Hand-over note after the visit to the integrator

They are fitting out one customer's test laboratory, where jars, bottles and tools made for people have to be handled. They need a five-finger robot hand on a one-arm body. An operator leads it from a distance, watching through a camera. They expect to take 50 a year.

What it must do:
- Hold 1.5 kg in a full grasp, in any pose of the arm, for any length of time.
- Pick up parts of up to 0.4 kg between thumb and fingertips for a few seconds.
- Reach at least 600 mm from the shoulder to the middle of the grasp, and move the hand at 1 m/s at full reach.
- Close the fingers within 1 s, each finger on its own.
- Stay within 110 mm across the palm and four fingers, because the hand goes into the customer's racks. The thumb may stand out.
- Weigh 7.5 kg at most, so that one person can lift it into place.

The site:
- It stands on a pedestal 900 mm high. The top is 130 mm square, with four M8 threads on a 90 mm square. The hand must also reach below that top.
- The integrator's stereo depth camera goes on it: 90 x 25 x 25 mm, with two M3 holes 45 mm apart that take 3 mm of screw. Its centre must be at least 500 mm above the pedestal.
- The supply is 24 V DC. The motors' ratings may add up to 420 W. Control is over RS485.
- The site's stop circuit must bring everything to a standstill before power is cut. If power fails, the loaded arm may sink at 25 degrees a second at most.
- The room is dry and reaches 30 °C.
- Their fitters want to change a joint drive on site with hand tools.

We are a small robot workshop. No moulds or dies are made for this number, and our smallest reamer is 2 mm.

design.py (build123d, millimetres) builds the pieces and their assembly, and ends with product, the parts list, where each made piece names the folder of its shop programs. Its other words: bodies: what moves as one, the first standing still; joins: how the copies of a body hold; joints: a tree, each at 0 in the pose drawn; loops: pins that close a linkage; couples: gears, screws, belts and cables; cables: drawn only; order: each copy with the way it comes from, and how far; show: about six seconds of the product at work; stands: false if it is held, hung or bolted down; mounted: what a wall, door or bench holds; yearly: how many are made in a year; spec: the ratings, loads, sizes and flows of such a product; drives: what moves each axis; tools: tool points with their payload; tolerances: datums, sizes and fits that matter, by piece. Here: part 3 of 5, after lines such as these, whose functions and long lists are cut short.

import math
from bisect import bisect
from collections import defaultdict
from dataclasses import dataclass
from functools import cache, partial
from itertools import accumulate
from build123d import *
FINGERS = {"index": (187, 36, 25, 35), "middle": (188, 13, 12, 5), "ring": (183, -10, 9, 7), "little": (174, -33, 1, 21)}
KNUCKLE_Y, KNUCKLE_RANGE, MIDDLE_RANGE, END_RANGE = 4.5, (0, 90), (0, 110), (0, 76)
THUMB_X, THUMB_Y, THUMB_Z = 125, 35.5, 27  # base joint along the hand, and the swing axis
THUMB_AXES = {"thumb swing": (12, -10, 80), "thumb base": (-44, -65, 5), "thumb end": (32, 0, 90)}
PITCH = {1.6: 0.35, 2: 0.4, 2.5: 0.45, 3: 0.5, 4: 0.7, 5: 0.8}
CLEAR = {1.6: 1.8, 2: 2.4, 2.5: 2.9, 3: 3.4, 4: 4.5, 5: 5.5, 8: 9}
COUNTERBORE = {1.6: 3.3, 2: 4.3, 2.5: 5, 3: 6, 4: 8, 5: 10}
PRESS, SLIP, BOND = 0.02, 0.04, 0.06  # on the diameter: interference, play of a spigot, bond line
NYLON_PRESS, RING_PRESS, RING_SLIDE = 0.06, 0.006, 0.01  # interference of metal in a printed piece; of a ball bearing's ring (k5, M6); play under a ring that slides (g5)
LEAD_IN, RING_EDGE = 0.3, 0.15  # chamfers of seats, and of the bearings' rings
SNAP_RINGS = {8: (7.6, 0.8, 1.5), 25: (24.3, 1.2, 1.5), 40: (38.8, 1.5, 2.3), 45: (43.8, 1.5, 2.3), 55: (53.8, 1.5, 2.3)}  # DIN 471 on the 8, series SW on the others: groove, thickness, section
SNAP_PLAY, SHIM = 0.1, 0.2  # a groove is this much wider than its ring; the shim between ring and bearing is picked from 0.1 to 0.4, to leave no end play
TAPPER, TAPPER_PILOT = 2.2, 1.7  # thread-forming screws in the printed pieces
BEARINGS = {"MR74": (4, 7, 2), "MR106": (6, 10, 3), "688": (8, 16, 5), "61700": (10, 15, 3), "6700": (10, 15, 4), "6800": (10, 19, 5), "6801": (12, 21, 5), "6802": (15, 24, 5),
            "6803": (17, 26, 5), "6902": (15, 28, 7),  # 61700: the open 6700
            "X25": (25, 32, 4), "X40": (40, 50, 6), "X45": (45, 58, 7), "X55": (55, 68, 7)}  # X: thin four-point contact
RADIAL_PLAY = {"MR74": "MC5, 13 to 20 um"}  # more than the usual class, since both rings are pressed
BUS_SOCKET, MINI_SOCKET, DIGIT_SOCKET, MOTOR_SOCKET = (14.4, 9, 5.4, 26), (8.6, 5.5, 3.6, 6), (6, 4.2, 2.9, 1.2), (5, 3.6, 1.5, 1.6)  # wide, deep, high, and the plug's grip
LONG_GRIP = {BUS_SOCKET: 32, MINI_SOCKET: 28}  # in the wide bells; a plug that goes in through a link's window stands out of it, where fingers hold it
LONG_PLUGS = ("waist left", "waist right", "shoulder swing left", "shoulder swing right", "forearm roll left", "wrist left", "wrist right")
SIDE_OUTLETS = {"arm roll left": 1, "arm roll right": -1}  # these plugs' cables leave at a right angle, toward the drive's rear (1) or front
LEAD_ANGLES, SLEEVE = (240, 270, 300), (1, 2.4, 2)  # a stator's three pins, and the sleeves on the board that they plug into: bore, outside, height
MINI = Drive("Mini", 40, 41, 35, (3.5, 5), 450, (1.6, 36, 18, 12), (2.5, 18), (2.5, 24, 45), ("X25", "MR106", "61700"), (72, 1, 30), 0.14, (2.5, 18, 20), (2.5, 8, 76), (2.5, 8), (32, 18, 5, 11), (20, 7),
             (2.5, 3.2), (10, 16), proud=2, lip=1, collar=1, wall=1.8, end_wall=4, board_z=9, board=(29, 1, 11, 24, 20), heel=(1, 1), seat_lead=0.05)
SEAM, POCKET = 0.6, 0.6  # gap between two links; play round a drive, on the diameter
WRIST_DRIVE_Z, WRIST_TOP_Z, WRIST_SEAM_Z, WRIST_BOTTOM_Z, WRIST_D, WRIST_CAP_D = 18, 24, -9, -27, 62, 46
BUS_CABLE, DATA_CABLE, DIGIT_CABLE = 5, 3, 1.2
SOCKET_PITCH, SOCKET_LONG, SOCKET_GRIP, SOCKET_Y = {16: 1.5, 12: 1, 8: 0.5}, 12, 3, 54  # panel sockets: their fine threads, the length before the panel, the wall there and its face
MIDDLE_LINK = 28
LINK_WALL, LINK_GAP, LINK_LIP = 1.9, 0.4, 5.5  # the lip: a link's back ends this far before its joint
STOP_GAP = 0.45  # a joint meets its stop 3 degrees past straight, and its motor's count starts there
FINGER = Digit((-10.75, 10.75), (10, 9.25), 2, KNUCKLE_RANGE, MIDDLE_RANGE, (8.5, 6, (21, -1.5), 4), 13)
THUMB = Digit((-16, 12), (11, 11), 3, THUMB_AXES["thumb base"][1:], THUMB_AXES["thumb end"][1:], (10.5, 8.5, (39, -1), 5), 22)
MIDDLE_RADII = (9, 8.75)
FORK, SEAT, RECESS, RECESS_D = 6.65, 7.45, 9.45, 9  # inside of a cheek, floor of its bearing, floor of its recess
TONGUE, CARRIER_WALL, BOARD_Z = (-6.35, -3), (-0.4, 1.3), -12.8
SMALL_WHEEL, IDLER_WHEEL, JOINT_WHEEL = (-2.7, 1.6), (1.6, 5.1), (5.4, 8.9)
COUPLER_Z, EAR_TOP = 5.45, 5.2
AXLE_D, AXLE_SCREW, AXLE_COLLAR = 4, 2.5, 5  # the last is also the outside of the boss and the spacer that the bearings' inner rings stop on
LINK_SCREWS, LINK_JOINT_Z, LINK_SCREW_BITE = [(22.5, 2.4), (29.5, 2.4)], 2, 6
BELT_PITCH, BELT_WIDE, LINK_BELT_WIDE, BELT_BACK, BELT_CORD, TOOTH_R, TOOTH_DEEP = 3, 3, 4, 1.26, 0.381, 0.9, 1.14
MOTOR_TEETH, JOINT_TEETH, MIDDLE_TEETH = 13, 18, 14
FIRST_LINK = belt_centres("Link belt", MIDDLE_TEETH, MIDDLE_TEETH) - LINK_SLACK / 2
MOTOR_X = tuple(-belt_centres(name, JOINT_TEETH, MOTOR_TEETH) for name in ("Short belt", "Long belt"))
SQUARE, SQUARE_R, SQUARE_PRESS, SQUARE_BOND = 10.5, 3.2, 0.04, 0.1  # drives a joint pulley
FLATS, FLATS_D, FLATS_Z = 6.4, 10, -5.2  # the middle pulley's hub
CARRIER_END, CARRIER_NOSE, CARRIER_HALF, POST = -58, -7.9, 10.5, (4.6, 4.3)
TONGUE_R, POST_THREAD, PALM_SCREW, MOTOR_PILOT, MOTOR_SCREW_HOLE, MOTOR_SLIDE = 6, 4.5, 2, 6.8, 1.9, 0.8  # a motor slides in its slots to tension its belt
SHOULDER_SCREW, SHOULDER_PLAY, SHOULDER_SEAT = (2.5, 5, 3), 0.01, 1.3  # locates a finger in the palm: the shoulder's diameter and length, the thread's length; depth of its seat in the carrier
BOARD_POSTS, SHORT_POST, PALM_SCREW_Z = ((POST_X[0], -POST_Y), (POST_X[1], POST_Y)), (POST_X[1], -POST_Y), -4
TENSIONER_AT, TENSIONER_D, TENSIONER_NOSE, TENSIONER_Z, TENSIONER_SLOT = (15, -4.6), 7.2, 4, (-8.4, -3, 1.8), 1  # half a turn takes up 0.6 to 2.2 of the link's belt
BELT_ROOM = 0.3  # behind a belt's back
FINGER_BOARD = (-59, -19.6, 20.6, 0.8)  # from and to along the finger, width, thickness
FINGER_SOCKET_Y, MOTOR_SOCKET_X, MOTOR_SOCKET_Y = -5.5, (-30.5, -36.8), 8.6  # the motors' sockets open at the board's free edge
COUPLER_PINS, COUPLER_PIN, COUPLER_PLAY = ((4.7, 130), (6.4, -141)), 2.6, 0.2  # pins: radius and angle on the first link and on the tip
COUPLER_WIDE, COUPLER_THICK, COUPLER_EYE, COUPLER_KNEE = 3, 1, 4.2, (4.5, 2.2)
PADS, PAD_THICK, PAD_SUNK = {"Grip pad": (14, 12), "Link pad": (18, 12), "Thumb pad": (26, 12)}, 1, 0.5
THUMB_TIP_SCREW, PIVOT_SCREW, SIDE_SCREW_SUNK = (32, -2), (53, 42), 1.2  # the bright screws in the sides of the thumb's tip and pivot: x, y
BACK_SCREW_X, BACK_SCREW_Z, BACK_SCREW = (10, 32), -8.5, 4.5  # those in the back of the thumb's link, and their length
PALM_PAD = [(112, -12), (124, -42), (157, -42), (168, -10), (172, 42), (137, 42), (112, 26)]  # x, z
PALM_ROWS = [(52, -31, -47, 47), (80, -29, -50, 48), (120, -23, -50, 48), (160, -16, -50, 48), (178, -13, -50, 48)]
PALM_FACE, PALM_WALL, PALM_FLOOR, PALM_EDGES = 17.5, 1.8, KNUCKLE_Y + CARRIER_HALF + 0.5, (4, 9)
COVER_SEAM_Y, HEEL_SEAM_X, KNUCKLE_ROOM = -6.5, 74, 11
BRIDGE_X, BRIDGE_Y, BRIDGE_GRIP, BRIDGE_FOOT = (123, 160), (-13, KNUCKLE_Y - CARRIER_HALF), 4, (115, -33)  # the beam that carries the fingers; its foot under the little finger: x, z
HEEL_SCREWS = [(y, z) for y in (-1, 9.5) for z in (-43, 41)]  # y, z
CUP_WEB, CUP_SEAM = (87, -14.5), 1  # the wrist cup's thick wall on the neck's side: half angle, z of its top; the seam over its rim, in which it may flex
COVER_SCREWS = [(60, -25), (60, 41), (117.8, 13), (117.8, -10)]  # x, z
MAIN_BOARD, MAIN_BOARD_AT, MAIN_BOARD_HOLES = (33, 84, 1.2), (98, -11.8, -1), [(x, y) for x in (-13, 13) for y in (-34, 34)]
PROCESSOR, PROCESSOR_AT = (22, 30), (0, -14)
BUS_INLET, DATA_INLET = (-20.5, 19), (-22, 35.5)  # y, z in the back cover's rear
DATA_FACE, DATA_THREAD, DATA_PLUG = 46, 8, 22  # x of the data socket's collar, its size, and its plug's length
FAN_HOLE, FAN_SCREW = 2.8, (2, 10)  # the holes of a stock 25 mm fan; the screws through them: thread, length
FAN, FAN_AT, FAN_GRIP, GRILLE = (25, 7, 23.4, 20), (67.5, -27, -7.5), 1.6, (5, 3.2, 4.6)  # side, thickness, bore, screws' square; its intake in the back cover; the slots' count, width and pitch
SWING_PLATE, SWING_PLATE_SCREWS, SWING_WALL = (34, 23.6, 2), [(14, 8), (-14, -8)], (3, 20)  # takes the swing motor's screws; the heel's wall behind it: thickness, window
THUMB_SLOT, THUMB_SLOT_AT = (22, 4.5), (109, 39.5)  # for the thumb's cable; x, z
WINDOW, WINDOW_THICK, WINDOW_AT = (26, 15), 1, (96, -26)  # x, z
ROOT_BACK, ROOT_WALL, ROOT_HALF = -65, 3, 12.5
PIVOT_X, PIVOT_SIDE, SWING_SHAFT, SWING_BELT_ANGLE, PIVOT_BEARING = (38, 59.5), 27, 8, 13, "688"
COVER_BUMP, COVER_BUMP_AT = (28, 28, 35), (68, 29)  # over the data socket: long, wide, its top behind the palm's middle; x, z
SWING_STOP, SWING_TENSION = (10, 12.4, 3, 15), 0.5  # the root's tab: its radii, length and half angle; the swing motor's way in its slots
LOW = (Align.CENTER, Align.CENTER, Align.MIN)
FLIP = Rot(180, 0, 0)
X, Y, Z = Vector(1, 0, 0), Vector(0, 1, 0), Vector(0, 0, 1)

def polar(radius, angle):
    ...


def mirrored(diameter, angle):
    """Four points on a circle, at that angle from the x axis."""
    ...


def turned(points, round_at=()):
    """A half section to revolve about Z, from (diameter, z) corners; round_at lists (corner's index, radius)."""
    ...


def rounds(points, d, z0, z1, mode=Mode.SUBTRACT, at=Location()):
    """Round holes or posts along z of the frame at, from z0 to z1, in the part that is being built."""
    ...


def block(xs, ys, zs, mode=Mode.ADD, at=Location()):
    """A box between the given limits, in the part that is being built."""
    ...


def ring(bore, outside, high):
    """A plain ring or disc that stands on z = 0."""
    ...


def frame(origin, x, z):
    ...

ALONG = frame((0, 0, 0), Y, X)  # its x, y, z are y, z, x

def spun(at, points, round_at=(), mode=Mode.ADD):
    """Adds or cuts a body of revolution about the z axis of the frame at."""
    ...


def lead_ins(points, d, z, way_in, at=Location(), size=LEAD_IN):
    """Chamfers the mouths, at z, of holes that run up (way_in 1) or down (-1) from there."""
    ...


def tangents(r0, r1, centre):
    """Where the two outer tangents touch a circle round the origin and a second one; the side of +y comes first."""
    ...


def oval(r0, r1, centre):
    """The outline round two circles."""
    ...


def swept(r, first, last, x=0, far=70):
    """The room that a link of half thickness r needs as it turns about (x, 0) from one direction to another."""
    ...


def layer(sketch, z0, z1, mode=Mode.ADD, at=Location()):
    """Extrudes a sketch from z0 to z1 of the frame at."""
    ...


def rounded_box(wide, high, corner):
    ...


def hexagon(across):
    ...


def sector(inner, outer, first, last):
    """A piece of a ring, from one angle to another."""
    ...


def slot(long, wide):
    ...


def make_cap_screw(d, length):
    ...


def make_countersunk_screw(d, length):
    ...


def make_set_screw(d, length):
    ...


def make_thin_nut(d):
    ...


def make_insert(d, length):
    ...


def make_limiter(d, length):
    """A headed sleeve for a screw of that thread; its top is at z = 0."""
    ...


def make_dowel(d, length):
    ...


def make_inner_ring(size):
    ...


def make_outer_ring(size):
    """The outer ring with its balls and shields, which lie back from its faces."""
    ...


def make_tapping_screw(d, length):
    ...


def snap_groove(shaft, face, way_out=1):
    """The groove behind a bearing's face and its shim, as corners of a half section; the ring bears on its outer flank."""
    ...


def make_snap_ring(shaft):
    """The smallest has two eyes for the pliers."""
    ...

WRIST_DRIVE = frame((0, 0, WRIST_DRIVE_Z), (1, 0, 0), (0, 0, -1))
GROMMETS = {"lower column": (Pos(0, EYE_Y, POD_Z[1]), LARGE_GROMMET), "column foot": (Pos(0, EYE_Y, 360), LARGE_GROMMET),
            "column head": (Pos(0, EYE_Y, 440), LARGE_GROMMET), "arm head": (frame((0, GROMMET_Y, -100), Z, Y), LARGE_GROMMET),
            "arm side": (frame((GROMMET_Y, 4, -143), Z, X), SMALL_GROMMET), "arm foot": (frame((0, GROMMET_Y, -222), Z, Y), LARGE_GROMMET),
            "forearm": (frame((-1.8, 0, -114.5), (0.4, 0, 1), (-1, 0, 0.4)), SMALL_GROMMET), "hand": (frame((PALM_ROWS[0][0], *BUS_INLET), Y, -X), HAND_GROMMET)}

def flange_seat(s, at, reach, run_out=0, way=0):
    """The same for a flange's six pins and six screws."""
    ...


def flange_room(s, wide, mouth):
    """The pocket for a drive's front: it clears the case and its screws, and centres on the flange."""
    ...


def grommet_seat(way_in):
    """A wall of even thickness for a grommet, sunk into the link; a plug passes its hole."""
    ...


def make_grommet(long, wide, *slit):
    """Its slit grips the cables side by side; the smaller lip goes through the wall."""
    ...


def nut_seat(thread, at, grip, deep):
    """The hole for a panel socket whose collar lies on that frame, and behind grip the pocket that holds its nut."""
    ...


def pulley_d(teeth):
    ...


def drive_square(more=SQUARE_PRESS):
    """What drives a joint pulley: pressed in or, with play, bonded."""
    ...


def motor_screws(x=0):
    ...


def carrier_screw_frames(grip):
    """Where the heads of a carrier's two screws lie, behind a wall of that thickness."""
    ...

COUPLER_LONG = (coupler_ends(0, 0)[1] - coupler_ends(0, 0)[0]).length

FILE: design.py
def make_coupler():
    """Its knee passes the middle joint's axle."""
    eyes = [(0, 0), (COUPLER_LONG, 0)]
    with BuildPart() as part:
        with BuildSketch():
            for eye in eyes:
                SlotCenterPoint((Vector(eye) + Vector(COUPLER_KNEE)) / 2, eye, COUPLER_WIDE)
            with Locations(*eyes):
                Circle(COUPLER_EYE / 2)
        extrude(amount=COUPLER_THICK, dir=(0, 0, 1))
        rounds(eyes, COUPLER_PIN + COUPLER_PLAY, 0, COUPLER_THICK)
    return part.part


# ---------------------------------------------------------------- Links of fingers and thumb

def phalanx(r0, r1, centre, faces, edge):
    """The outer body of a link."""
    with BuildPart() as part:
        layer(oval(r0, r1, centre), *faces)
        fillet(part.edges().filter_by(Plane.XY), edge)
    return part.part


def cheek_bores(x):
    """Bearing seats and the round recesses for the axle's screws, in both cheeks."""
    seat = BEARINGS["MR74"][1]
    rounds([(x, 0)], seat - 1, -SEAT, SEAT)
    for side in (-1, 1):
        rounds([(x, 0)], seat - NYLON_PRESS, side * SEAT, side * RECESS)
        spun(Pos(x, 0), [(0, side * RECESS), (seat + 2 * LEAD_IN, side * RECESS), (seat - 1, side * (RECESS - LEAD_IN - 0.5)), (0, side * (RECESS - LEAD_IN - 0.5))], mode=Mode.SUBTRACT)
        rounds([(x, 0)], RECESS_D, side * RECESS, side * 20)


def narrowed(own, r, bend, top):
    """Thins a link's head, of its own radius, to fit between cheeks of radius r; its square heel stops on the lip between them."""
    for z0, z1 in ((-20, TONGUE[0]), (top, 20)):
        layer(swept(r + LINK_GAP, 178 - bend[1], 182 - bend[0]), z0, z1, Mode.SUBTRACT)
    block((STOP_GAP - LINK_LIP, 0), (-own, 0), (TONGUE[0], top))


def forked(x, r, bend):
    """Opens a link's end for the head, of radius r, of the link after it."""
    layer(swept(r + LINK_GAP, bend[0] - 2, bend[1] + 2, x), -FORK, FORK, Mode.SUBTRACT)
    block((x - LINK_LIP, x + r), (-2 * r, 0), (-FORK, FORK), Mode.SUBTRACT)


def pulley_slot(bend):
    """Room for the middle pulley and its belt; the slot below takes the flats of the pulley's hub."""
    layer(swept(pulley_d(MIDDLE_TEETH) / 2 + BELT_BACK + BELT_ROOM, 178 - bend[1], 182 - bend[0]), SMALL_WHEEL[0] - 0.15, SMALL_WHEEL[1] + 0.15, Mode.SUBTRACT)
    block((-15, FLATS_D / 2 + 0.3), (-FLATS / 2 - 0.05, FLATS / 2 + 0.05), (FLATS_Z - 0.1, 0), Mode.SUBTRACT)
    rounds([(0, 0)], AXLE_D - NYLON_PRESS, -FORK, FORK)


def pad_frame(r0, r1, centre, along, z=0):
    """The floor of a grip pad's recess on a link's palm side."""
    a, b = tangents(r0, r1, centre)[0]
    run = (b - a).normalized()
    return frame(a + run * along + Vector(0, 0, z), run, run.rotate(Axis.Z, 90)) * Pos(0, 0, -PAD_SUNK)


def first_pad(digit):
    return pad_frame(*digit.radii, (FIRST_LINK, 0), 21)


def end_pad(digit):
    return "Grip pad" if digit is FINGER else "Thumb pad"


def tip_pad(digit):
    r0, r1, centre, _ = digit.tip
    return pad_frame(r0, r1, centre, centre[0] - 0.5 - PADS[end_pad(digit)][0] / 2, sum(digit.faces) / 2)


def pad_recess(name, at):
    long, wide = PADS[name]
    layer(rounded_box(long + 0.3, wide + 0.3, 1.6), 0, 3, Mode.SUBTRACT, at)


def make_grip_pad(name):
    with BuildPart() as part:
        layer(rounded_box(*PADS[name], 1.5), 0, PAD_THICK)
    return part.part


def side_screw_seat(at):
    """A pilot hole under the frame of the screw's head, and a shallow recess above it."""
    rounds([(0, 0)], TAPPER_PILOT, -7, 0, at=at)
    rounds([(0, 0)], 4.7, 0, 5, at=at)


LINK_BELT_HALF = pulley_d(MIDDLE_TEETH) / 2 + BELT_BACK + BELT_ROOM
BACK_SCREWS = [frame((x, -THUMB.radii[0], BACK_SCREW_Z), X, -Y) for x in BACK_SCREW_X]


@cache
def first_link(digit):
    """The first link before it is split: forked at both ends, hollow for the belt."""
    inner = MIDDLE_RADII[0] if digit is FINGER else digit.tip[0]
    low, high = digit.base_range
    with BuildPart() as part:
        add(phalanx(*digit.radii, (FIRST_LINK, 0), digit.faces, digit.edge))
        layer(swept(CARRIER_HALF + 0.6, 178 - high, 182 - low), -FORK, JOINT_WHEEL[1] + 0.1, Mode.SUBTRACT)
        block((0, LINK_LIP), (0, 20), (-FORK, JOINT_WHEEL[1] + 0.1), Mode.SUBTRACT)
        forked(FIRST_LINK, inner, digit.bend_range)
        block((0, FIRST_LINK), (LINK_WALL - FINGER.radii[1], FINGER.radii[1] - LINK_WALL), (-FORK, FORK), Mode.SUBTRACT)
        block((0, FIRST_LINK), (-LINK_BELT_HALF, LINK_BELT_HALF), (TONGUE[1], FORK), Mode.SUBTRACT)
    return part.part


def make_link_base(digit):
    with BuildPart() as part:
        add(first_link(digit))
        block((-20, 70), (-20, 20), (FORK, 20), Mode.SUBTRACT)
        if digit is FINGER:  # the hood that stops the knuckle
            block((CARRIER_NOSE + STOP_GAP, LINK_LIP + 3), (0.2 - digit.radii[0], -LINK_BELT_HALF), (-FORK - 1.5, CARRIER_WALL[1]))
        rounds([TENSIONER_AT], TENSIONER_D + 2.6, -FORK, TENSIONER_Z[1], Mode.ADD)
        rounds([TENSIONER_AT], TENSIONER_D + 0.2, TENSIONER_Z[1], FORK)
        rounds([TENSIONER_AT], TENSIONER_D - NYLON_PRESS, *TENSIONER_Z[:2])
        rounds([TENSIONER_AT], TENSIONER_NOSE, -20, TENSIONER_Z[0])
        spun(Pos(*TENSIONER_AT, TENSIONER_Z[0]), [(0, 0), (TENSIONER_D - 0.2, 0), (0, -0.3 * (TENSIONER_D - 0.2))], mode=Mode.SUBTRACT)  # the drill's point
        rounds(LINK_SCREWS, 6.6, -FORK, TONGUE[1], Mode.ADD)
        rounds(LINK_SCREWS, 4.4, TONGUE[1], LINK_JOINT_Z, Mode.ADD)
        rounds(LINK_SCREWS, TAPPER + 0.3, -20, LINK_JOINT_Z)
        rounds(LINK_SCREWS, 4.7, -20, digit.screw_z)
        cheek_bores(0)
        cheek_bores(FIRST_LINK)
        pad_recess("Link pad", first_pad(digit))
        if digit is THUMB:
            for place in BACK_SCREWS:
                rounds([(0, 0)], TAPPER_PILOT, -BACK_SCREW - 0.5, 0, at=place)
    return part.part


def make_link_lid(digit):
    """Its square boss carries the joint pulley, and a post shuts the tensioner in."""
    with BuildPart() as part:
        add(first_link(digit))
        block((-20, 70), (-20, 20), (-20, FORK), Mode.SUBTRACT)
        layer(drive_square(-SQUARE_BOND), JOINT_WHEEL[0] + 0.2, RECESS)
        rounds([TENSIONER_AT], TENSIONER_NOSE, LINK_JOINT_Z, FORK, Mode.ADD)
        rounds(LINK_SCREWS, 6, LINK_JOINT_Z, FORK, Mode.ADD)
        rounds(LINK_SCREWS, TAPPER_PILOT, LINK_JOINT_Z, RECESS - 0.4)
        cheek_bores(0)
        cheek_bores(FIRST_LINK)
        if digit is FINGER:
            rounds([polar(*COUPLER_PINS[0])], COUPLER_PIN, COUPLER_Z, FORK, Mode.ADD, Pos(FIRST_LINK, 0))
    return part.part


def make_middle_link():
    with BuildPart() as part:
        add(phalanx(*MIDDLE_RADII, (MIDDLE_LINK, 0), FINGER.faces, FINGER.edge))
        narrowed(MIDDLE_RADII[0], FINGER.radii[1], MIDDLE_RANGE, EAR_TOP)
        pulley_slot(MIDDLE_RANGE)
        forked(MIDDLE_LINK, FINGER.tip[0], END_RANGE)
        block((0, MIDDLE_LINK), (-5.5, 7), (EAR_TOP, FORK), Mode.SUBTRACT)  # way of the crossed link
        cheek_bores(MIDDLE_LINK)
    return part.part


def make_fingertip():
    r0, r1, centre, edge = FINGER.tip
    with BuildPart() as part:
        add(phalanx(r0, r1, centre, FINGER.faces, edge))
        narrowed(r0, MIDDLE_RADII[1], END_RANGE, EAR_TOP)
        rounds([(0, 0)], AXLE_D - NYLON_PRESS, -FORK, FORK)
        rounds([polar(*COUPLER_PINS[1])], COUPLER_PIN, EAR_TOP, COUPLER_Z + COUPLER_THICK, Mode.ADD)
        pad_recess(end_pad(FINGER), tip_pad(FINGER))
    return part.part


TIP_SCREW_AT = Pos(*THUMB_TIP_SCREW, THUMB.faces[0] + SIDE_SCREW_SUNK) * FLIP


def make_thumb_tip():
    r0, r1, centre, edge = THUMB.tip
    with BuildPart() as part:
        add(phalanx(r0, r1, centre, THUMB.faces, edge))
        narrowed(r0, THUMB.radii[1], THUMB.bend_range, -TONGUE[0])
        pulley_slot(THUMB.bend_range)
        rounds([(0, 0)], 9, 0, centre[0] - 6, at=frame((0, 0, 0), (0, 1, 0), (1, 0, 0)) * Pos(0, -0.35, 6))
        pad_recess(end_pad(THUMB), tip_pad(THUMB))
        side_screw_seat(TIP_SCREW_AT)
        block((-2, 7), (-r0 - 1, 3.5 - r0), (2, THUMB.faces[1] - 2), Mode.SUBTRACT)  # the window in its back
    return part.part


THUMB_AXIS = frame((0, 0, sum(THUMB.faces) / 2), (0, 1, 0), (1, 0, 0))  # the swing axis in the thumb's frame
SWING_FLANGE_D, SWING_FLANGE_THICK = 19, 1.2


def swing_tab(turn=0, spare=0):
    """The stop of the thumb's swing, in the frame of its axis; with spare, the way that it sweeps."""
    inner, outer, _, half = SWING_STOP
    low, high = THUMB_AXES["thumb swing"][1:]
    if spare:
        half, outer = half + (high - low) / 2 + spare, 2 * outer
    return sector(inner - 0.5 * bool(spare), outer, turn - half, turn + half)


def make_thumb_root():
    """A sleeve round the thumb's carrier, clamped between the swing shaft's flange and its pulley."""
    wide, inside, wall = THUMB.faces[1] - THUMB.faces[0], ROOT_BACK + ROOT_WALL, ROOT_HALF - CARRIER_HALF
    with BuildPart() as part:
        layer(rounded_box(2 * ROOT_HALF, wide, 4), ROOT_BACK, -6, at=THUMB_AXIS)
        layer(swing_tab(180 - sum(THUMB_AXES["thumb swing"][1:]) / 2), ROOT_BACK - SWING_STOP[2], ROOT_BACK, at=THUMB_AXIS)
        layer(rounded_box(2 * CARRIER_HALF + 0.4, wide - 3, 1.5), inside, 0, Mode.SUBTRACT, THUMB_AXIS * Pos(0.2, -0.3))
        layer(swept(THUMB.radii[0] + 0.8, THUMB.base_range[0] - 2, THUMB.base_range[1] + 2), -20, 20, Mode.SUBTRACT)
        layer(rounded_box(SQUARE, SQUARE, SQUARE_R), ROOT_BACK, inside, Mode.SUBTRACT, THUMB_AXIS)
        with Locations(*carrier_screw_frames(wall)):
            CounterSinkHole(CLEAR[PALM_SCREW] / 2, 1.12 * PALM_SCREW, depth=wall + 0.1, counter_sink_angle=90)
        block((ROOT_BACK, FINGER_BOARD[0] - 1), (FINGER_SOCKET_Y - 2, FINGER_SOCKET_Y + 2), (-20, -10), Mode.SUBTRACT)  # the thumb's cable leaves here
        block((-22, 0), (-20, 0), (-FORK, JOINT_WHEEL[1]), Mode.SUBTRACT)
        block((-40, -22), (-20, 0), (CARRIER_WALL[0], JOINT_WHEEL[1]), Mode.SUBTRACT)
    return part.part


def swing_levels():
    """Along the hand: the shaft's flange, its square, the front and the rear bearing."""
    back, wide = THUMB_X + ROOT_BACK, BEARINGS[PIVOT_BEARING][2]
    square = back - (JOINT_WHEEL[1] - JOINT_WHEEL[0]) - 0.1
    return back + ROOT_WALL, square, square - 0.4 - wide, PIVOT_X[0]


def swing_shaft_section():
    """It slides into both bearings, which lie between its shoulder and its snap ring."""
    flange, square, front, rear = swing_levels()
    d, end = SWING_SHAFT - RING_SLIDE, rear - SHIM - SNAP_RINGS[SWING_SHAFT][1] - 1.2
    return [(0, end), (d - 0.6, end), (d, end + 0.3), *snap_groove(d, rear, -1)[::-1], (d, square - 0.4), (d + 1.2, square - 0.4), (d + 1.2, square),
            (SQUARE + 2.2, square), (SQUARE + 2.2, flange), (SWING_FLANGE_D, flange), (SWING_FLANGE_D, flange + SWING_FLANGE_THICK), (0, flange + SWING_FLANGE_THICK)]


def make_swing_shaft():
    flange, square, _, _ = swing_levels()
    with BuildPart() as part:
        revolve(turned(swing_shaft_section()), Axis.Z)
        with BuildSketch(Plane.XY.offset(square)):
            Circle(SWING_FLANGE_D)
            add(drive_square(), mode=Mode.SUBTRACT)
        extrude(amount=flange - square, mode=Mode.SUBTRACT)
    return part.part


# ---------------------------------------------------------------- Pieces of the palm, in the hand's frame

OUTWARD = frame((0, 0, 0), (1, 0, 0), (0, -1, 0))  # its x, y are the hand's x, z; its z points to the back of the hand
PIVOT = ALONG * Pos(THUMB_Y, THUMB_Z)
SWING_BELT = PIVOT * Pos(0, 0, THUMB_X + ROOT_BACK + JOINT_WHEEL[0]) * Rot(0, 0, SWING_BELT_ANGLE) * FLIP  # a knuckle's frame for the swing drive
SWING_BOARD = SWING_BELT * Pos(MOTOR_X[1], 0) * Rot(0, 0, 90 + SWING_BELT_ANGLE) * Pos(-MOTOR_X[1], 0)
SWING_MOTOR = SWING_BOARD * Pos(MOTOR_X[1], 0, CARRIER_WALL[0])  # the swing motor's face
FAN_FRAME, FAN_SCREWS = Pos(FAN_AT) * OUTWARD, [(side * FAN[3] / 2, side * FAN[3] / 2) for side in (-1, 1)]
MAIN_BOARD_FRAME = Pos(MAIN_BOARD_AT) * OUTWARD
SENSORS = {"Hand camera": (-6, 8.5, 8.5, 6), "Depth sensor": (7, 6.4, 8, 3)}  # along the window, two sides, height
COVER_POST_Y = -15
PIVOT_SCREW_AT = Pos(*PIVOT_SCREW, THUMB_Z + (PIVOT_SIDE + 1) / 2 - SIDE_SCREW_SUNK)
DATA_SOCKET, DATA_GRIP = ALONG * Pos(*DATA_INLET, DATA_FACE) * FLIP, PALM_ROWS[0][0] + PALM_WALL - DATA_FACE - DATA_THREAD / 4


@cache
def palm_body(wall=0):
    sections = []
    for k, (x, back, low, high) in enumerate(PALM_ROWS):
        face = PALM_FLOOR if wall else PALM_FACE
        with BuildSketch(Plane.YZ.offset(x + (wall if k == 0 else wall * (k == len(PALM_ROWS) - 1)))) as outline:
            with Locations(((face + back + wall) / 2, (low + high) / 2)):
                Rectangle(face - back - wall, high - low - 2 * wall)
            for radius, corners in zip((1 if wall else PALM_EDGES[0], PALM_EDGES[1] - wall), (-1, 0)):
                fillet(outline.vertices().group_by(Axis.X)[corners], radius)
        sections.append(outline.sketch.face().outer_wire())
    return Solid.make_loft(sections)


@cache
def palm_shell():
    """Palm, heel and back before they are parted; it ends behind each knuckle."""
    with BuildPart() as part:
        add(palm_body())
        add(palm_body(PALM_WALL), mode=Mode.SUBTRACT)
        for x, z, _, _ in FINGERS.values():
            block((x - KNUCKLE_ROOM, 200), (-40, 40), (-60, z + 11.5 + 10 * (z > 30)), Mode.SUBTRACT)
    return part.part

def palm_pad_outline(grow=0):
    with BuildSketch() as outline:
        Polygon(*PALM_PAD, align=None)
        fillet(outline.vertices(), 4)
        if grow:
            offset(amount=grow)
    return outline.sketch


def make_palm_pad():
    with BuildPart() as part:
        layer(palm_pad_outline(), 0, PAD_THICK)
    return part.part


def make_palm():
    front, (wx, wz) = HEEL_SEAM_X + SEAM, WINDOW_AT
    with BuildPart() as part:
        add(palm_shell())
        block((0, front), (-40, 40), (-60, 60), Mode.SUBTRACT)
        block((0, 200), (-40, COVER_SEAM_Y), (-60, 60), Mode.SUBTRACT)
        for z0, z1 in ((-48.6, -38), (37.2, 46.6)):
            block((front - SEAM, front + 3.4), (COVER_SEAM_Y + 1, PALM_FLOOR), (z0 + 0.6 * (z0 < 0), z1 - 0.6 * (z0 > 0)))
            block((front, front + 3.4), (COVER_SEAM_Y + 1, PALM_FLOOR), (z0, z1))
        rounds(HEEL_SCREWS, CLEAR[3], HEEL_SEAM_X, front + 4, at=ALONG)
        rounds(COVER_SCREWS[2:], 6, -PALM_FLOOR - 1, -COVER_POST_Y, Mode.ADD, OUTWARD)
        rounds(COVER_SCREWS[2:], 3.5, -COVER_POST_Y - 6, -COVER_POST_Y, at=OUTWARD)
        rounds(MAIN_BOARD_HOLES, 5, MAIN_BOARD_AT[1] - PALM_FLOOR - 1, 0, Mode.ADD, MAIN_BOARD_FRAME)
        rounds(MAIN_BOARD_HOLES, TAPPER_PILOT, -7, 0, at=MAIN_BOARD_FRAME)
        layer(palm_pad_outline(0.2), -PALM_FACE - 1, PAD_SUNK - PALM_FACE, Mode.SUBTRACT, OUTWARD)

        # The bridge across the back of the carriers, on the two side walls
        with BuildPart() as bridge:
            block(BRIDGE_X, BRIDGE_Y, (-60, 60))
            add(palm_body(PALM_WALL + 0.4), mode=Mode.INTERSECT)
        with BuildPart() as foot:
            block((BRIDGE_FOOT[0], FINGERS["little"][0] - KNUCKLE_ROOM), BRIDGE_Y, (-60, BRIDGE_FOOT[1]))
            add(palm_body(), mode=Mode.INTERSECT)
        block(BRIDGE_X, (COVER_SEAM_Y, -4), (41, 47))
        for x, z, _, _ in FINGERS.values():
            for place in carrier_screw_frames(BRIDGE_GRIP):
                rounds([(0, 0)], SHOULDER_SCREW[0], -BRIDGE_GRIP, 0, at=Pos(x, KNUCKLE_Y, z) * place)
                rounds([(0, 0)], COUNTERBORE[PALM_SCREW] + 0.3, 0, 5, at=Pos(x, KNUCKLE_Y, z) * place)

        layer(rounded_box(WINDOW[0] + 2, WINDOW[1] - 3, 2), -PALM_FLOOR - 1, 3 - PALM_FLOOR, at=OUTWARD * Pos(wx, wz))
        layer(rounded_box(WINDOW[0] + 0.3, WINDOW[1] + 0.3, 3.1), -PALM_FACE - 1, WINDOW_THICK - PALM_FACE, Mode.SUBTRACT, OUTWARD * Pos(wx, wz))
        for along, long, wide, _ in SENSORS.values():
            block((wx + along - long / 2 - 0.1, wx + along + long / 2 + 0.1), (0, PALM_FLOOR), (wz - wide / 2 - 0.1, wz + wide / 2 + 0.1), Mode.SUBTRACT)
            rounds([(wx + along, wz)], long - 2, -PALM_FACE, 0, at=OUTWARD)
        layer(slot(*THUMB_SLOT), -PALM_FACE - 1, 1 - PALM_FLOOR, Mode.SUBTRACT, OUTWARD * Pos(THUMB_SLOT_AT))
    return part.part


def make_window():
    with BuildPart() as part:
        layer(rounded_box(*WINDOW, 3), 0, WINDOW_THICK)
    return part.part


def make_sensor(long, wide, high):
    with BuildPart() as part:
        Box(long, wide, high, align=LOW)
        rounds([(0, 0)], long - 3, -0.7, 0, Mode.ADD)
    return part.part


def make_swing_plate():
    """Its notches go round the board's two posts, and the motor slides in its slots along the belt"""
    long, wide, thick = SWING_PLATE
    with BuildPart() as part:
        layer(rounded_box(long, wide, 3), 0, thick)
        for x, y in BOARD_POSTS:
            layer(slot(11.2, 5.2), 0, thick, Mode.SUBTRACT, Pos(x - MOTOR_X[1], y + math.copysign(3, y)) * Rot(0, 0, 90))
        rounds(SWING_PLATE_SCREWS, CLEAR[2], 0, thick)
        for x, d in ((0, MOTOR_PILOT), *((y, CLEAR[1.6] + 0.2) for _, y in motor_screws())):
            layer(slot(d + 2 * SWING_TENSION, d), 0, thick, Mode.SUBTRACT, Pos(x, 0) * Rot(0, 0, -90 - SWING_BELT_ANGLE))
    return part.part


def make_fan():
    """It draws in at z = 0 and blows along -z; its wheel is drawn as one with the frame"""
    side, thick, bore, square = FAN
    with BuildPart() as part:
        layer(rounded_box(side, side, 2), -thick, 0)
        rounds([(0, 0)], bore, -thick, 0)
        rounds([(0, 0)], bore / 2, -thick, -0.5, Mode.ADD)
        for turn in (45, 135):
            block((-side / 2, side / 2), (-0.6, 0.6), (-thick, 0.8 - thick), at=Rot(0, 0, turn))
        for turn in range(0, 360, 72):
            block((bore / 5, bore / 2 - 0.9), (-3, 3), (-0.25, 0.25), at=Rot(0, 0, turn) * Pos(0, 0, 0.5 - thick / 2) * Rot(35, 0, 0))
        rounds(mirrored(square * math.sqrt(2), 45), FAN_HOLE, -thick, 0)
    return part.part


def make_heel():
    """Sits on the wrist drive's flange, and holds the thumb's pivot and its swing motor."""
    rear, top, (_, _, front, back) = PALM_ROWS[0][0], WRIST_SEAM_Z + SEAM / 2 - CUP_SEAM, swing_levels()
    (seat, wide), (long, deep, plate), (wall, opening) = BEARINGS[PIVOT_BEARING][1:], SWING_PLATE, SWING_WALL
    with BuildPart() as part:
        add(palm_shell())
        block((HEEL_SEAM_X - SEAM, 200), (-40, 40), (-60, 60), Mode.SUBTRACT)
        block((0, 200), (-40, COVER_SEAM_Y), (-60, 60), Mode.SUBTRACT)

        # Wrist: a cup round the drive's front, and the neck to the palm
        with BuildSketch(Plane.XZ.offset(-PALM_FACE + 0.5)) as neck:
            Polygon((18, WRIST_BOTTOM_Z + 0.5), (34, WRIST_BOTTOM_Z + 0.5), (rear + 1, -40), (rear + 1, 24), (42, 20), (WRIST_D / 2 + 1.5, top - 0.5), (18, top - 0.5), align=None)
            fillet(neck.vertices().filter_by(lambda v: 33 < v.X < 45), 6)
        extrude(amount=PALM_FACE - COVER_SEAM_Y - 1)
        spun(Location(), [(0, WRIST_BOTTOM_Z), (WRIST_D, WRIST_BOTTOM_Z), (WRIST_D, top), (0, top)], [(1, 4)])
        spun(WRIST_DRIVE, flange_room(MINI, WRIST_D - 8, WRIST_DRIVE_Z - top), mode=Mode.SUBTRACT)
        layer(sector(MINI.d / 2 + 1, WRIST_D / 2 - 2, -CUP_WEB[0], CUP_WEB[0]), WRIST_BOTTOM_Z + 2, CUP_WEB[1])  # spreads the neck's load round the floor
        flange_seat(MINI, WRIST_DRIVE, 10)
        for turn in range(100, 261, 40):  # lets the air past the drive
            layer(sector(MINI.d / 2 + 1, WRIST_D / 2 - 5, turn - 13, turn + 13), MINI.front_z, WRIST_DRIVE_Z - WRIST_BOTTOM_Z, Mode.SUBTRACT, WRIST_DRIVE)
        block((42, rear + 3), (COVER_SEAM_Y + 4, PALM_FLOOR - 2), (-24, 4), Mode.SUBTRACT)

        # Bosses for the screws of palm and cover
        for z0, z1 in ((-47.4, -38), (37.2, 46.4)):
            block((64, HEEL_SEAM_X), (COVER_SEAM_Y + 1, PALM_FLOOR + 0.5), (z0, z1))
        rounds(HEEL_SCREWS, 4, HEEL_SEAM_X - 8, HEEL_SEAM_X, at=ALONG)
        rounds(COVER_SCREWS[:2], 6.5, -PALM_FLOOR - 1, -COVER_POST_Y, Mode.ADD, OUTWARD)
        rounds(COVER_SCREWS[:2], 3.5, -COVER_POST_Y - 6, -COVER_POST_Y, at=OUTWARD)

        # The thumb's pivot
        layer(rounded_box(THUMB_Y + ROOT_HALF - PALM_FLOOR, PIVOT_SIDE + 1, 4), *PIVOT_X, at=PIVOT * Pos((ROOT_HALF + PALM_FLOOR - THUMB_Y) / 2, 0))
        block((PIVOT_X[0] + 1, PIVOT_X[1]), (PALM_FLOOR - 3, PALM_FLOOR + 6), (THUMB_Z - 18, THUMB_Z + 12))
        block((PIVOT_X[1] - 1, CARRIER_WALL[1] + 64), (PALM_FLOOR - 3, PALM_FACE - 0.1), (THUMB_Z - 22, THUMB_Z + 8))
        layer(rounded_box(long, 36, 3), plate, plate + wall, at=SWING_MOTOR * Pos(0, deep / 2 - 18))
        rounds([(0, 0)], opening, plate, plate + wall, at=SWING_MOTOR)
        rounds(SWING_PLATE_SCREWS, 5, plate, 7, Mode.ADD, SWING_MOTOR)
        rounds(SWING_PLATE_SCREWS, TAPPER_PILOT, plate, 7, at=SWING_MOTOR)
        rounds(BOARD_POSTS, 5, BOARD_Z, CARRIER_WALL[0] + plate + wall, Mode.ADD, SWING_BOARD)
        rounds(BOARD_POSTS, TAPPER_PILOT, BOARD_Z, BOARD_Z + 8, at=SWING_BOARD)
        belt_room = pulley_d(JOINT_TEETH) + 2 * BELT_BACK + 1
        layer(slot(50 + belt_room, belt_room), JOINT_WHEEL[0] - 0.1, JOINT_WHEEL[1] + 0.4, Mode.SUBTRACT, SWING_BELT * Pos(-25, 0))
        rounds([(0, 0)], belt_room, PIVOT_X[1] - 2, PIVOT_X[1] + 1, at=PIVOT)
        layer(swing_tab(spare=3), THUMB_X + ROOT_BACK - SWING_STOP[2] - 0.5, PIVOT_X[1], Mode.SUBTRACT, PIVOT)
        rounds([(0, 0)], seat - NYLON_PRESS, front, PIVOT_X[1], at=PIVOT)
        rounds([(0, 0)], seat - NYLON_PRESS, back - 1, back + wide, at=PIVOT)
        rounds([(0, 0)], seat - 2, back, PIVOT_X[1], at=PIVOT)
        lead_ins([(0, 0)], seat, back, 1, PIVOT)
        side_screw_seat(PIVOT_SCREW_AT)
    return part.part


def make_back_cover():
    with BuildPart() as part:
        add(palm_shell())
        block((0, 200), (COVER_SEAM_Y - SEAM / 2, 40), (-60, 60), Mode.SUBTRACT)
        with BuildPart() as bump:
            long, wide, top = COVER_BUMP
            layer(rounded_box(long, wide, 5), 20, top, at=OUTWARD * Pos(COVER_BUMP_AT))
            fillet(bump.edges().group_by(Axis.Y)[0], 2)
            add(palm_body(PALM_WALL / 2), mode=Mode.SUBTRACT)
        with BuildPart() as bosses:
            rounds(COVER_SCREWS, 8, -COVER_POST_Y, 40, Mode.ADD, OUTWARD)
            add(palm_body(PALM_WALL / 2), mode=Mode.INTERSECT)
        rounds(COVER_SCREWS, CLEAR[2.5], 0, 40, at=OUTWARD)
        rounds(COVER_SCREWS, COUNTERBORE[2.5] + 0.2, 4 - COVER_POST_Y, 40, at=OUTWARD)
        block((BRIDGE_FOOT[0] - SEAM / 2, 200), (BRIDGE_Y[0] - SEAM / 2, 0), (-60, BRIDGE_FOOT[1]), Mode.SUBTRACT)
        grommet_seat("hand")
        rounds([DATA_INLET], DATA_THREAD + 8, DATA_FACE, PALM_ROWS[0][0] + 1, Mode.ADD, ALONG)
        nut_seat(DATA_THREAD, DATA_SOCKET, DATA_GRIP, DATA_THREAD / 4)
        layer(slot(13, 7), 40, 60, Mode.SUBTRACT, frame((MAIN_BOARD_AT[0], MAIN_BOARD_AT[1] - 2.8, 0), (1, 0, 0), (0, 0, -1)))  # USB-C
        with BuildPart():
            layer(rounded_box(FAN[0], FAN[0], 2), 0, 10, at=FAN_FRAME)
            add(palm_body(PALM_WALL / 2), mode=Mode.INTERSECT)
        rounds([(0, 0)], FAN[2], 0, 0.5, at=FAN_FRAME)
        count, wide, pitch = GRILLE
        for across in (pitch * (k - (count - 1) / 2) for k in range(count)):
            layer(slot(round(2 * math.sqrt(FAN[2] ** 2 / 4 - across ** 2)) - 1, wide), 0, 10, Mode.SUBTRACT, FAN_FRAME * Pos(0, across))
        rounds(FAN_SCREWS, CLEAR[FAN_SCREW[0]], 0, 10, at=FAN_FRAME)
        rounds(FAN_SCREWS, 4.7, FAN_GRIP, 10, at=FAN_FRAME)
    return part.part


def make_main_board():
    long, wide, thick = MAIN_BOARD
    with BuildPart() as part:
        layer(rounded_box(long, wide, 2), 0, thick)
        rounds(MAIN_BOARD_HOLES, 2.4, 0, thick)
    return part.part


def make_socket(wide, deep, high, _):
    """A keyed socket that lies on a board at z = 0 and opens toward +y at y = 0."""
    wall = min(0.5, high / 6)
    with BuildPart() as part:
        block((-wide / 2, wide / 2), (-deep, 0), (0, high))
        block((0.6 - wide / 2, wide / 2 - 0.6), (-0.6 * deep, 0), (wall, high - wall), Mode.SUBTRACT)
        block((-wide / 2, 1.4 - wide / 2), (-deep, 0), (high - 2.4 * wall, high))
    return part.part


def make_plug(wide, deep, high, grip):
    wall = min(0.5, high / 6)
    with BuildPart() as part:
        block(((1.2 - wide - PRESS) / 2, (wide + PRESS - 1.2) / 2), (0.2 - 0.6 * deep, 0), (wall - PRESS / 2, high - wall + PRESS / 2))
        chamfer(part.edges().group_by(Axis.Y)[0], LEAD_IN)
        block((-wide / 2, 1.5 - wide / 2), (-deep, 0), (high - 2.6 * wall, high), Mode.SUBTRACT)
        block((-wide / 2, wide / 2), (0, grip), (0.2, high - 0.2))
    return part.part


def socket_stem(thread):
    """Length of a panel socket's thread."""
    return thread / 2 + 4


def make_panel_socket(thread):
    """A round panel socket, its collar on z = 0."""
    with BuildPart() as part:
        rounds([(0, 0)], thread, -socket_stem(thread), 0, Mode.ADD)
        layer(hexagon(thread + 3), 0, 3)
        rounds([(0, 0)], thread, 3, SOCKET_LONG, Mode.ADD)
        rounds([(0, 0)], thread - 2.5, 5, SOCKET_LONG)
    return part.part


def make_panel_nut(thread):
    with BuildPart() as part:
        layer(hexagon(thread + 3), -thread / 4, 0)
        Hole(thread / 2)
    return part.part


def make_data_plug():
    """Its shoulder lies on z = 0; behind the grip a sleeve guards the cable."""
    pin = DATA_THREAD - 2.5 + PRESS
    with BuildPart() as part:
        revolve(turned([(0, -6), (pin - 1, -6), (pin, -5.5), (pin, 0), (9, 0), (9, 14), (6, 16), (DATA_CABLE + 1.5, DATA_PLUG), (0, DATA_PLUG)], [(4, 1), (5, 2)]), Axis.Z)
    return part.part


def make_processor():
    with BuildPart() as part:
        Box(*PROCESSOR, 1, align=LOW)
        Box(PROCESSOR[0] - 3, PROCESSOR[1] - 3, 3, align=LOW)
    return part.part


# ---------------------------------------------------------------- The lists of the product, filled as the robot is put together

PIECES, MAKERS, PORTS, PLACES, BODIES = {}, {}, {}, defaultdict(list), defaultdict(list)
JOINS, JOINTS, COUPLES, LOOPS, DRIVES, ORDER, CABLES = [], [], [], [], [], [], []
BLACK, ANODISED, ALUMINIUM = "#26272b plastic", "#26272b anodised aluminium", "aluminium 7075-T6"


def made(name, material, finish, make, *sizes, **more):
    PIECES[name], MAKERS[name] = {"folder": name.lower().replace(" ", "_"), "material": material, "finish": finish, **more}, partial(make, *sizes)
    return name


def printed(name, make, *sizes):
    return made(name, "PA12", BLACK, make, *sizes)


def bought(name, sold_as, make, *sizes, **more):
    PIECES[name], MAKERS[name] = {"bought": sold_as, **more}, partial(make, *sizes)
    return name


# Every machine screw is set with a medium thread locker
def cap_screw(d, length):
    return bought(f"Cap screw M{d}x{length}", f"ISO4762 M{d}x{length}", make_cap_screw, d, length, finish="blackened steel")


def countersunk(d, length):
    return bought(f"Countersunk screw M{d}x{length}", f"ISO10642 M{d}x{length}", make_countersunk_screw, d, length, finish="stainless steel")


def tapping_screw(length):
    return bought(f"Tapping screw {TAPPER}x{length}", f"TAPPING {TAPPER}x{length}", make_tapping_screw, TAPPER, length, finish="stainless steel")


def thin_nut(d):
    return bought(f"Thin nut M{d}", f"ISO4035 M{d}", make_thin_nut, d, finish="stainless steel")


def insert(d, length):
    return bought(f"Insert M{d}", f"INSERT M{d}x{length}", make_insert, d, length)


def retainer(shaft, on, at):
    """A shim and a snap ring, behind a bearing whose face is at that frame."""
    _, thick, _ = SNAP_RINGS[shaft]
    shim = bought(f"Shim {shaft}", f"precision shim ring {shaft}x{shaft + 2 + (shaft > 25)}, thickness in steps of 0.01", ring, shaft + SLIP, shaft + 2 + (shaft > 25), SHIM, material="steel", finish="steel")
    clip = bought(f"Snap ring {shaft}", f"retaining ring {'DIN 471' if shaft == SWING_SHAFT else 'without lugs, series SW,'} {shaft}x{thick}", make_snap_ring, shaft,
                  material="spring steel", finish="blackened steel", flexible=True)
    return put(shim, on, at), put(clip, on, at * Pos(0, 0, SHIM))


def limiter(d, length):
    return bought(f"Limiter M{d}x{length}", f"headed knurled compression limiter for M{d}, {length} long", make_limiter, d, length, material="aluminium", finish="black anodised aluminium")


def set_screw():
    return bought("Set screw M2x3", "ISO4026 M2x3", make_set_screw, 2, 3)


def hard_dowel(d, length):
    return bought(f"Hard dowel {d}x{length}", f"hardened dowel pin ISO 8734 {d} m6 x {length}", make_dowel, d, length, material="steel", finish="steel")


def put(piece, on, at=Location()):
    """Enters a copy of a piece on a body, and gives its name."""
    PLACES[piece].append(at)
    BODIES[on].append(copy := f"{piece}-{len(PLACES[piece])}")
    return copy


def put_each(piece, on, frame, points, z, turn=Location()):
    return [put(piece, on, frame * Pos(x, y, z) * turn) for x, y in points]


def copies(piece):
    shape = MAKERS[piece]()
    return [place * shape for place in PLACES[piece]]


def spot(frame, *point):
    return [round(v, 4) for v in (frame * Pos(*point)).position]


def way(frame, direction):
    return [round(v, 6) for v in (frame * Pos(direction)).position - frame.position]


def step(what, frame=None, direction=Z, travel=30):
    """A step of the order: what comes in from that direction of the frame."""
    return {"put": [what] if isinstance(what, str) else list(what), **({"from": way(frame, direction), "travel": travel} if frame else {})}


def group(name, *steps):
    """What is built aside first."""
    ORDER.append({"group": name, "steps": list(steps)})
    return "@" + name


def join(how, base, *others):
    JOINS.extend([other, base, how] for other in others)


def hinge(name, on, moves, frame, axis=Z, **more):
    JOINTS.append({"name": name, "type": "hinge", "on": on, "moves": moves, "at": spot(frame, 0, 0, 0), "axis": way(frame, axis), **more})


def connector(port, size, on, at, lifts=False, plugged=True):
    """A board's socket with its plug; port names the plug's end for the cables. lifts: the plug comes down on the board first."""
    kind, sold_as = {BUS_SOCKET: ("Bus", "2+2 poles 24 V 20 A and 1 pole 10 A"), MINI_SOCKET: ("Mini", "2+2 poles 24 V 12 A"), DIGIT_SOCKET: ("Digit", "4 poles 1 mm pitch 2 A"),
                     MOTOR_SOCKET: ("Motor", "3 poles 1 mm pitch 2 A, 1.5 high")}[size]
    long, side = port in LONG_PLUGS, 1 if size == MOTOR_SOCKET else SIDE_OUTLETS.get(port)
    grip, looks = LONG_GRIP[size] if long else size[3], {"material": "PA6", "finish": "black plastic"}
    socket = put(bought(f"{kind} socket", f"keyed socket {sold_as}", make_socket, *size, **looks), on, at)
    if not plugged:
        return socket, None
    plug = put(bought(f"Long {kind.lower()} plug" if long else f"{kind} plug", f"keyed plug {sold_as}, hood {grip} long", make_plug, *size[:3], grip, **looks), on, at)
    join("press", socket, plug)  # its latch is left out
    PORTS[port] = [on, spot(at, 0, max(grip - 3.5, grip / 2), size[2] / 2 + side * (size[2] / 2 - 0.2)), way(at, side * Z)] if side else [on, spot(at, 0, grip, size[2] / 2), way(at, Y)]
    return socket, {"put": [plug], "path": [way(at, 0.6 * size[1] * Y), way(at, 20 * Z)]} if lifts else step(plug, at, Y, 30 if grip > 2 else 6)


def cable(d, *stations):
    """Through its stations; a port's name stands for its plug. Where no direction is given, the cable runs on smoothly."""
    through = [[*PORTS[s][:2], [-v if k else v for v in PORTS[s][2]]] if isinstance(s, str) else s for k, s in enumerate(stations)]
    for before, here, after in zip(through, through[1:], through[2:]):
        smooth = (Vector(here[1]) - Vector(before[1])).normalized() + (Vector(after[1]) - Vector(here[1])).normalized()
        here[2] = here[2] or way(Location(), smooth.normalized())
    CABLES.append({"d": d, "finish": "black rubber", "through": through})


def via(on, frame, *points):
    """A cable's stations in a frame: x, y, z, and its direction there if that is fixed."""
    return [[on, spot(frame, *p[:3]), way(frame, Vector(p[3:]).normalized()) if p[3:] else None] for p in points]


def panel_socket(thread, on, at, grip, *way_out):
    """A round socket and its nut, which comes from behind along way_out; gives the socket, and the steps of nut and socket."""
    fine = {"d": thread, "pitch": SOCKET_PITCH[thread], "from": [0, 0, 0]}
    socket = put(bought(f"Panel socket M{thread}", f"round panel socket M{thread}x{fine['pitch']}, {'24 V 20 A with bus' if thread > 12 else 'for data'}", make_panel_socket, thread, material="brass", finish="nickel",
                        grams=thread ** 2 / 16, threads=[{**fine, "male": True, "to": [0, 0, -socket_stem(thread)]}]), on, at)
    nut = put(bought(f"Panel nut M{thread}", f"flat panel nut M{thread}x{fine['pitch']}", make_panel_nut, thread, material="brass", finish="nickel",
                     threads=[{**fine, "male": False, "to": [0, 0, -thread / 4]}]), on, at * Pos(0, 0, -grip))
    return socket, [{"put": [nut], "path": [way(at, -(thread / 4 + 0.05 + 4 * (thread > 8)) * Z), *way_out]}, step(socket, at)]


def grommet(way_in, link, on, at):
    """A grommet in its link, which stands at that frame."""
    seat, size = GROMMETS[way_in]
    join("snap", link, one := put(bought("Grommet {}x{}".format(*size), "split oval grommet for a hole {}x{}, slit {}x{}".format(*size), make_grommet, *size, material="rubber", finish="black rubber"), on, at * seat))
    return step(one, at * seat, Z, 10)


def bearing(code, at, inner, outer):
    """Both rings of a ball bearing. inner, outer: the body that carries the ring, and the copy that it is pressed on or into, if it isn't clamped or sliding."""
    size = BEARINGS[code]
    sold_as = f"BEARING {code}" if code.startswith(("68", "69")) else f"{'sealed four-point contact' if code[0] == 'X' else code} ball bearing {size[0]}x{size[1]}x{size[2]}"
    if code in RADIAL_PLAY:
        sold_as += f", radial play {RADIAL_PLAY[code]}"
    rings = [put(bought(f"Bearing {code} {side}", sold_as, make, size, material="steel", finish="steel"), on, at) for side, make, (on, _) in (("inner", make_inner_ring, inner), ("outer", make_outer_ring, outer))]
    for one, (_, seat) in zip(rings, (inner, outer)):
        if seat:
            join("press", seat, one)
    return rings


# ---------------------------------------------------------------- A drive, put together

def tapped(d, points, z0, z1):
    return [{"male": False, "d": d, "pitch": PITCH[d], "from": [x, y, z0], "to": [x, y, z1]} for x, y in points]


def socket_places(s):
    return [(side * (s.socket[0] / 2 + 0.4), s.board[2]) for side in (-1, 1)]


def lead_places(s):
    return [polar(s.board[0] / 2 - 2, angle) for angle in LEAD_ANGLES]
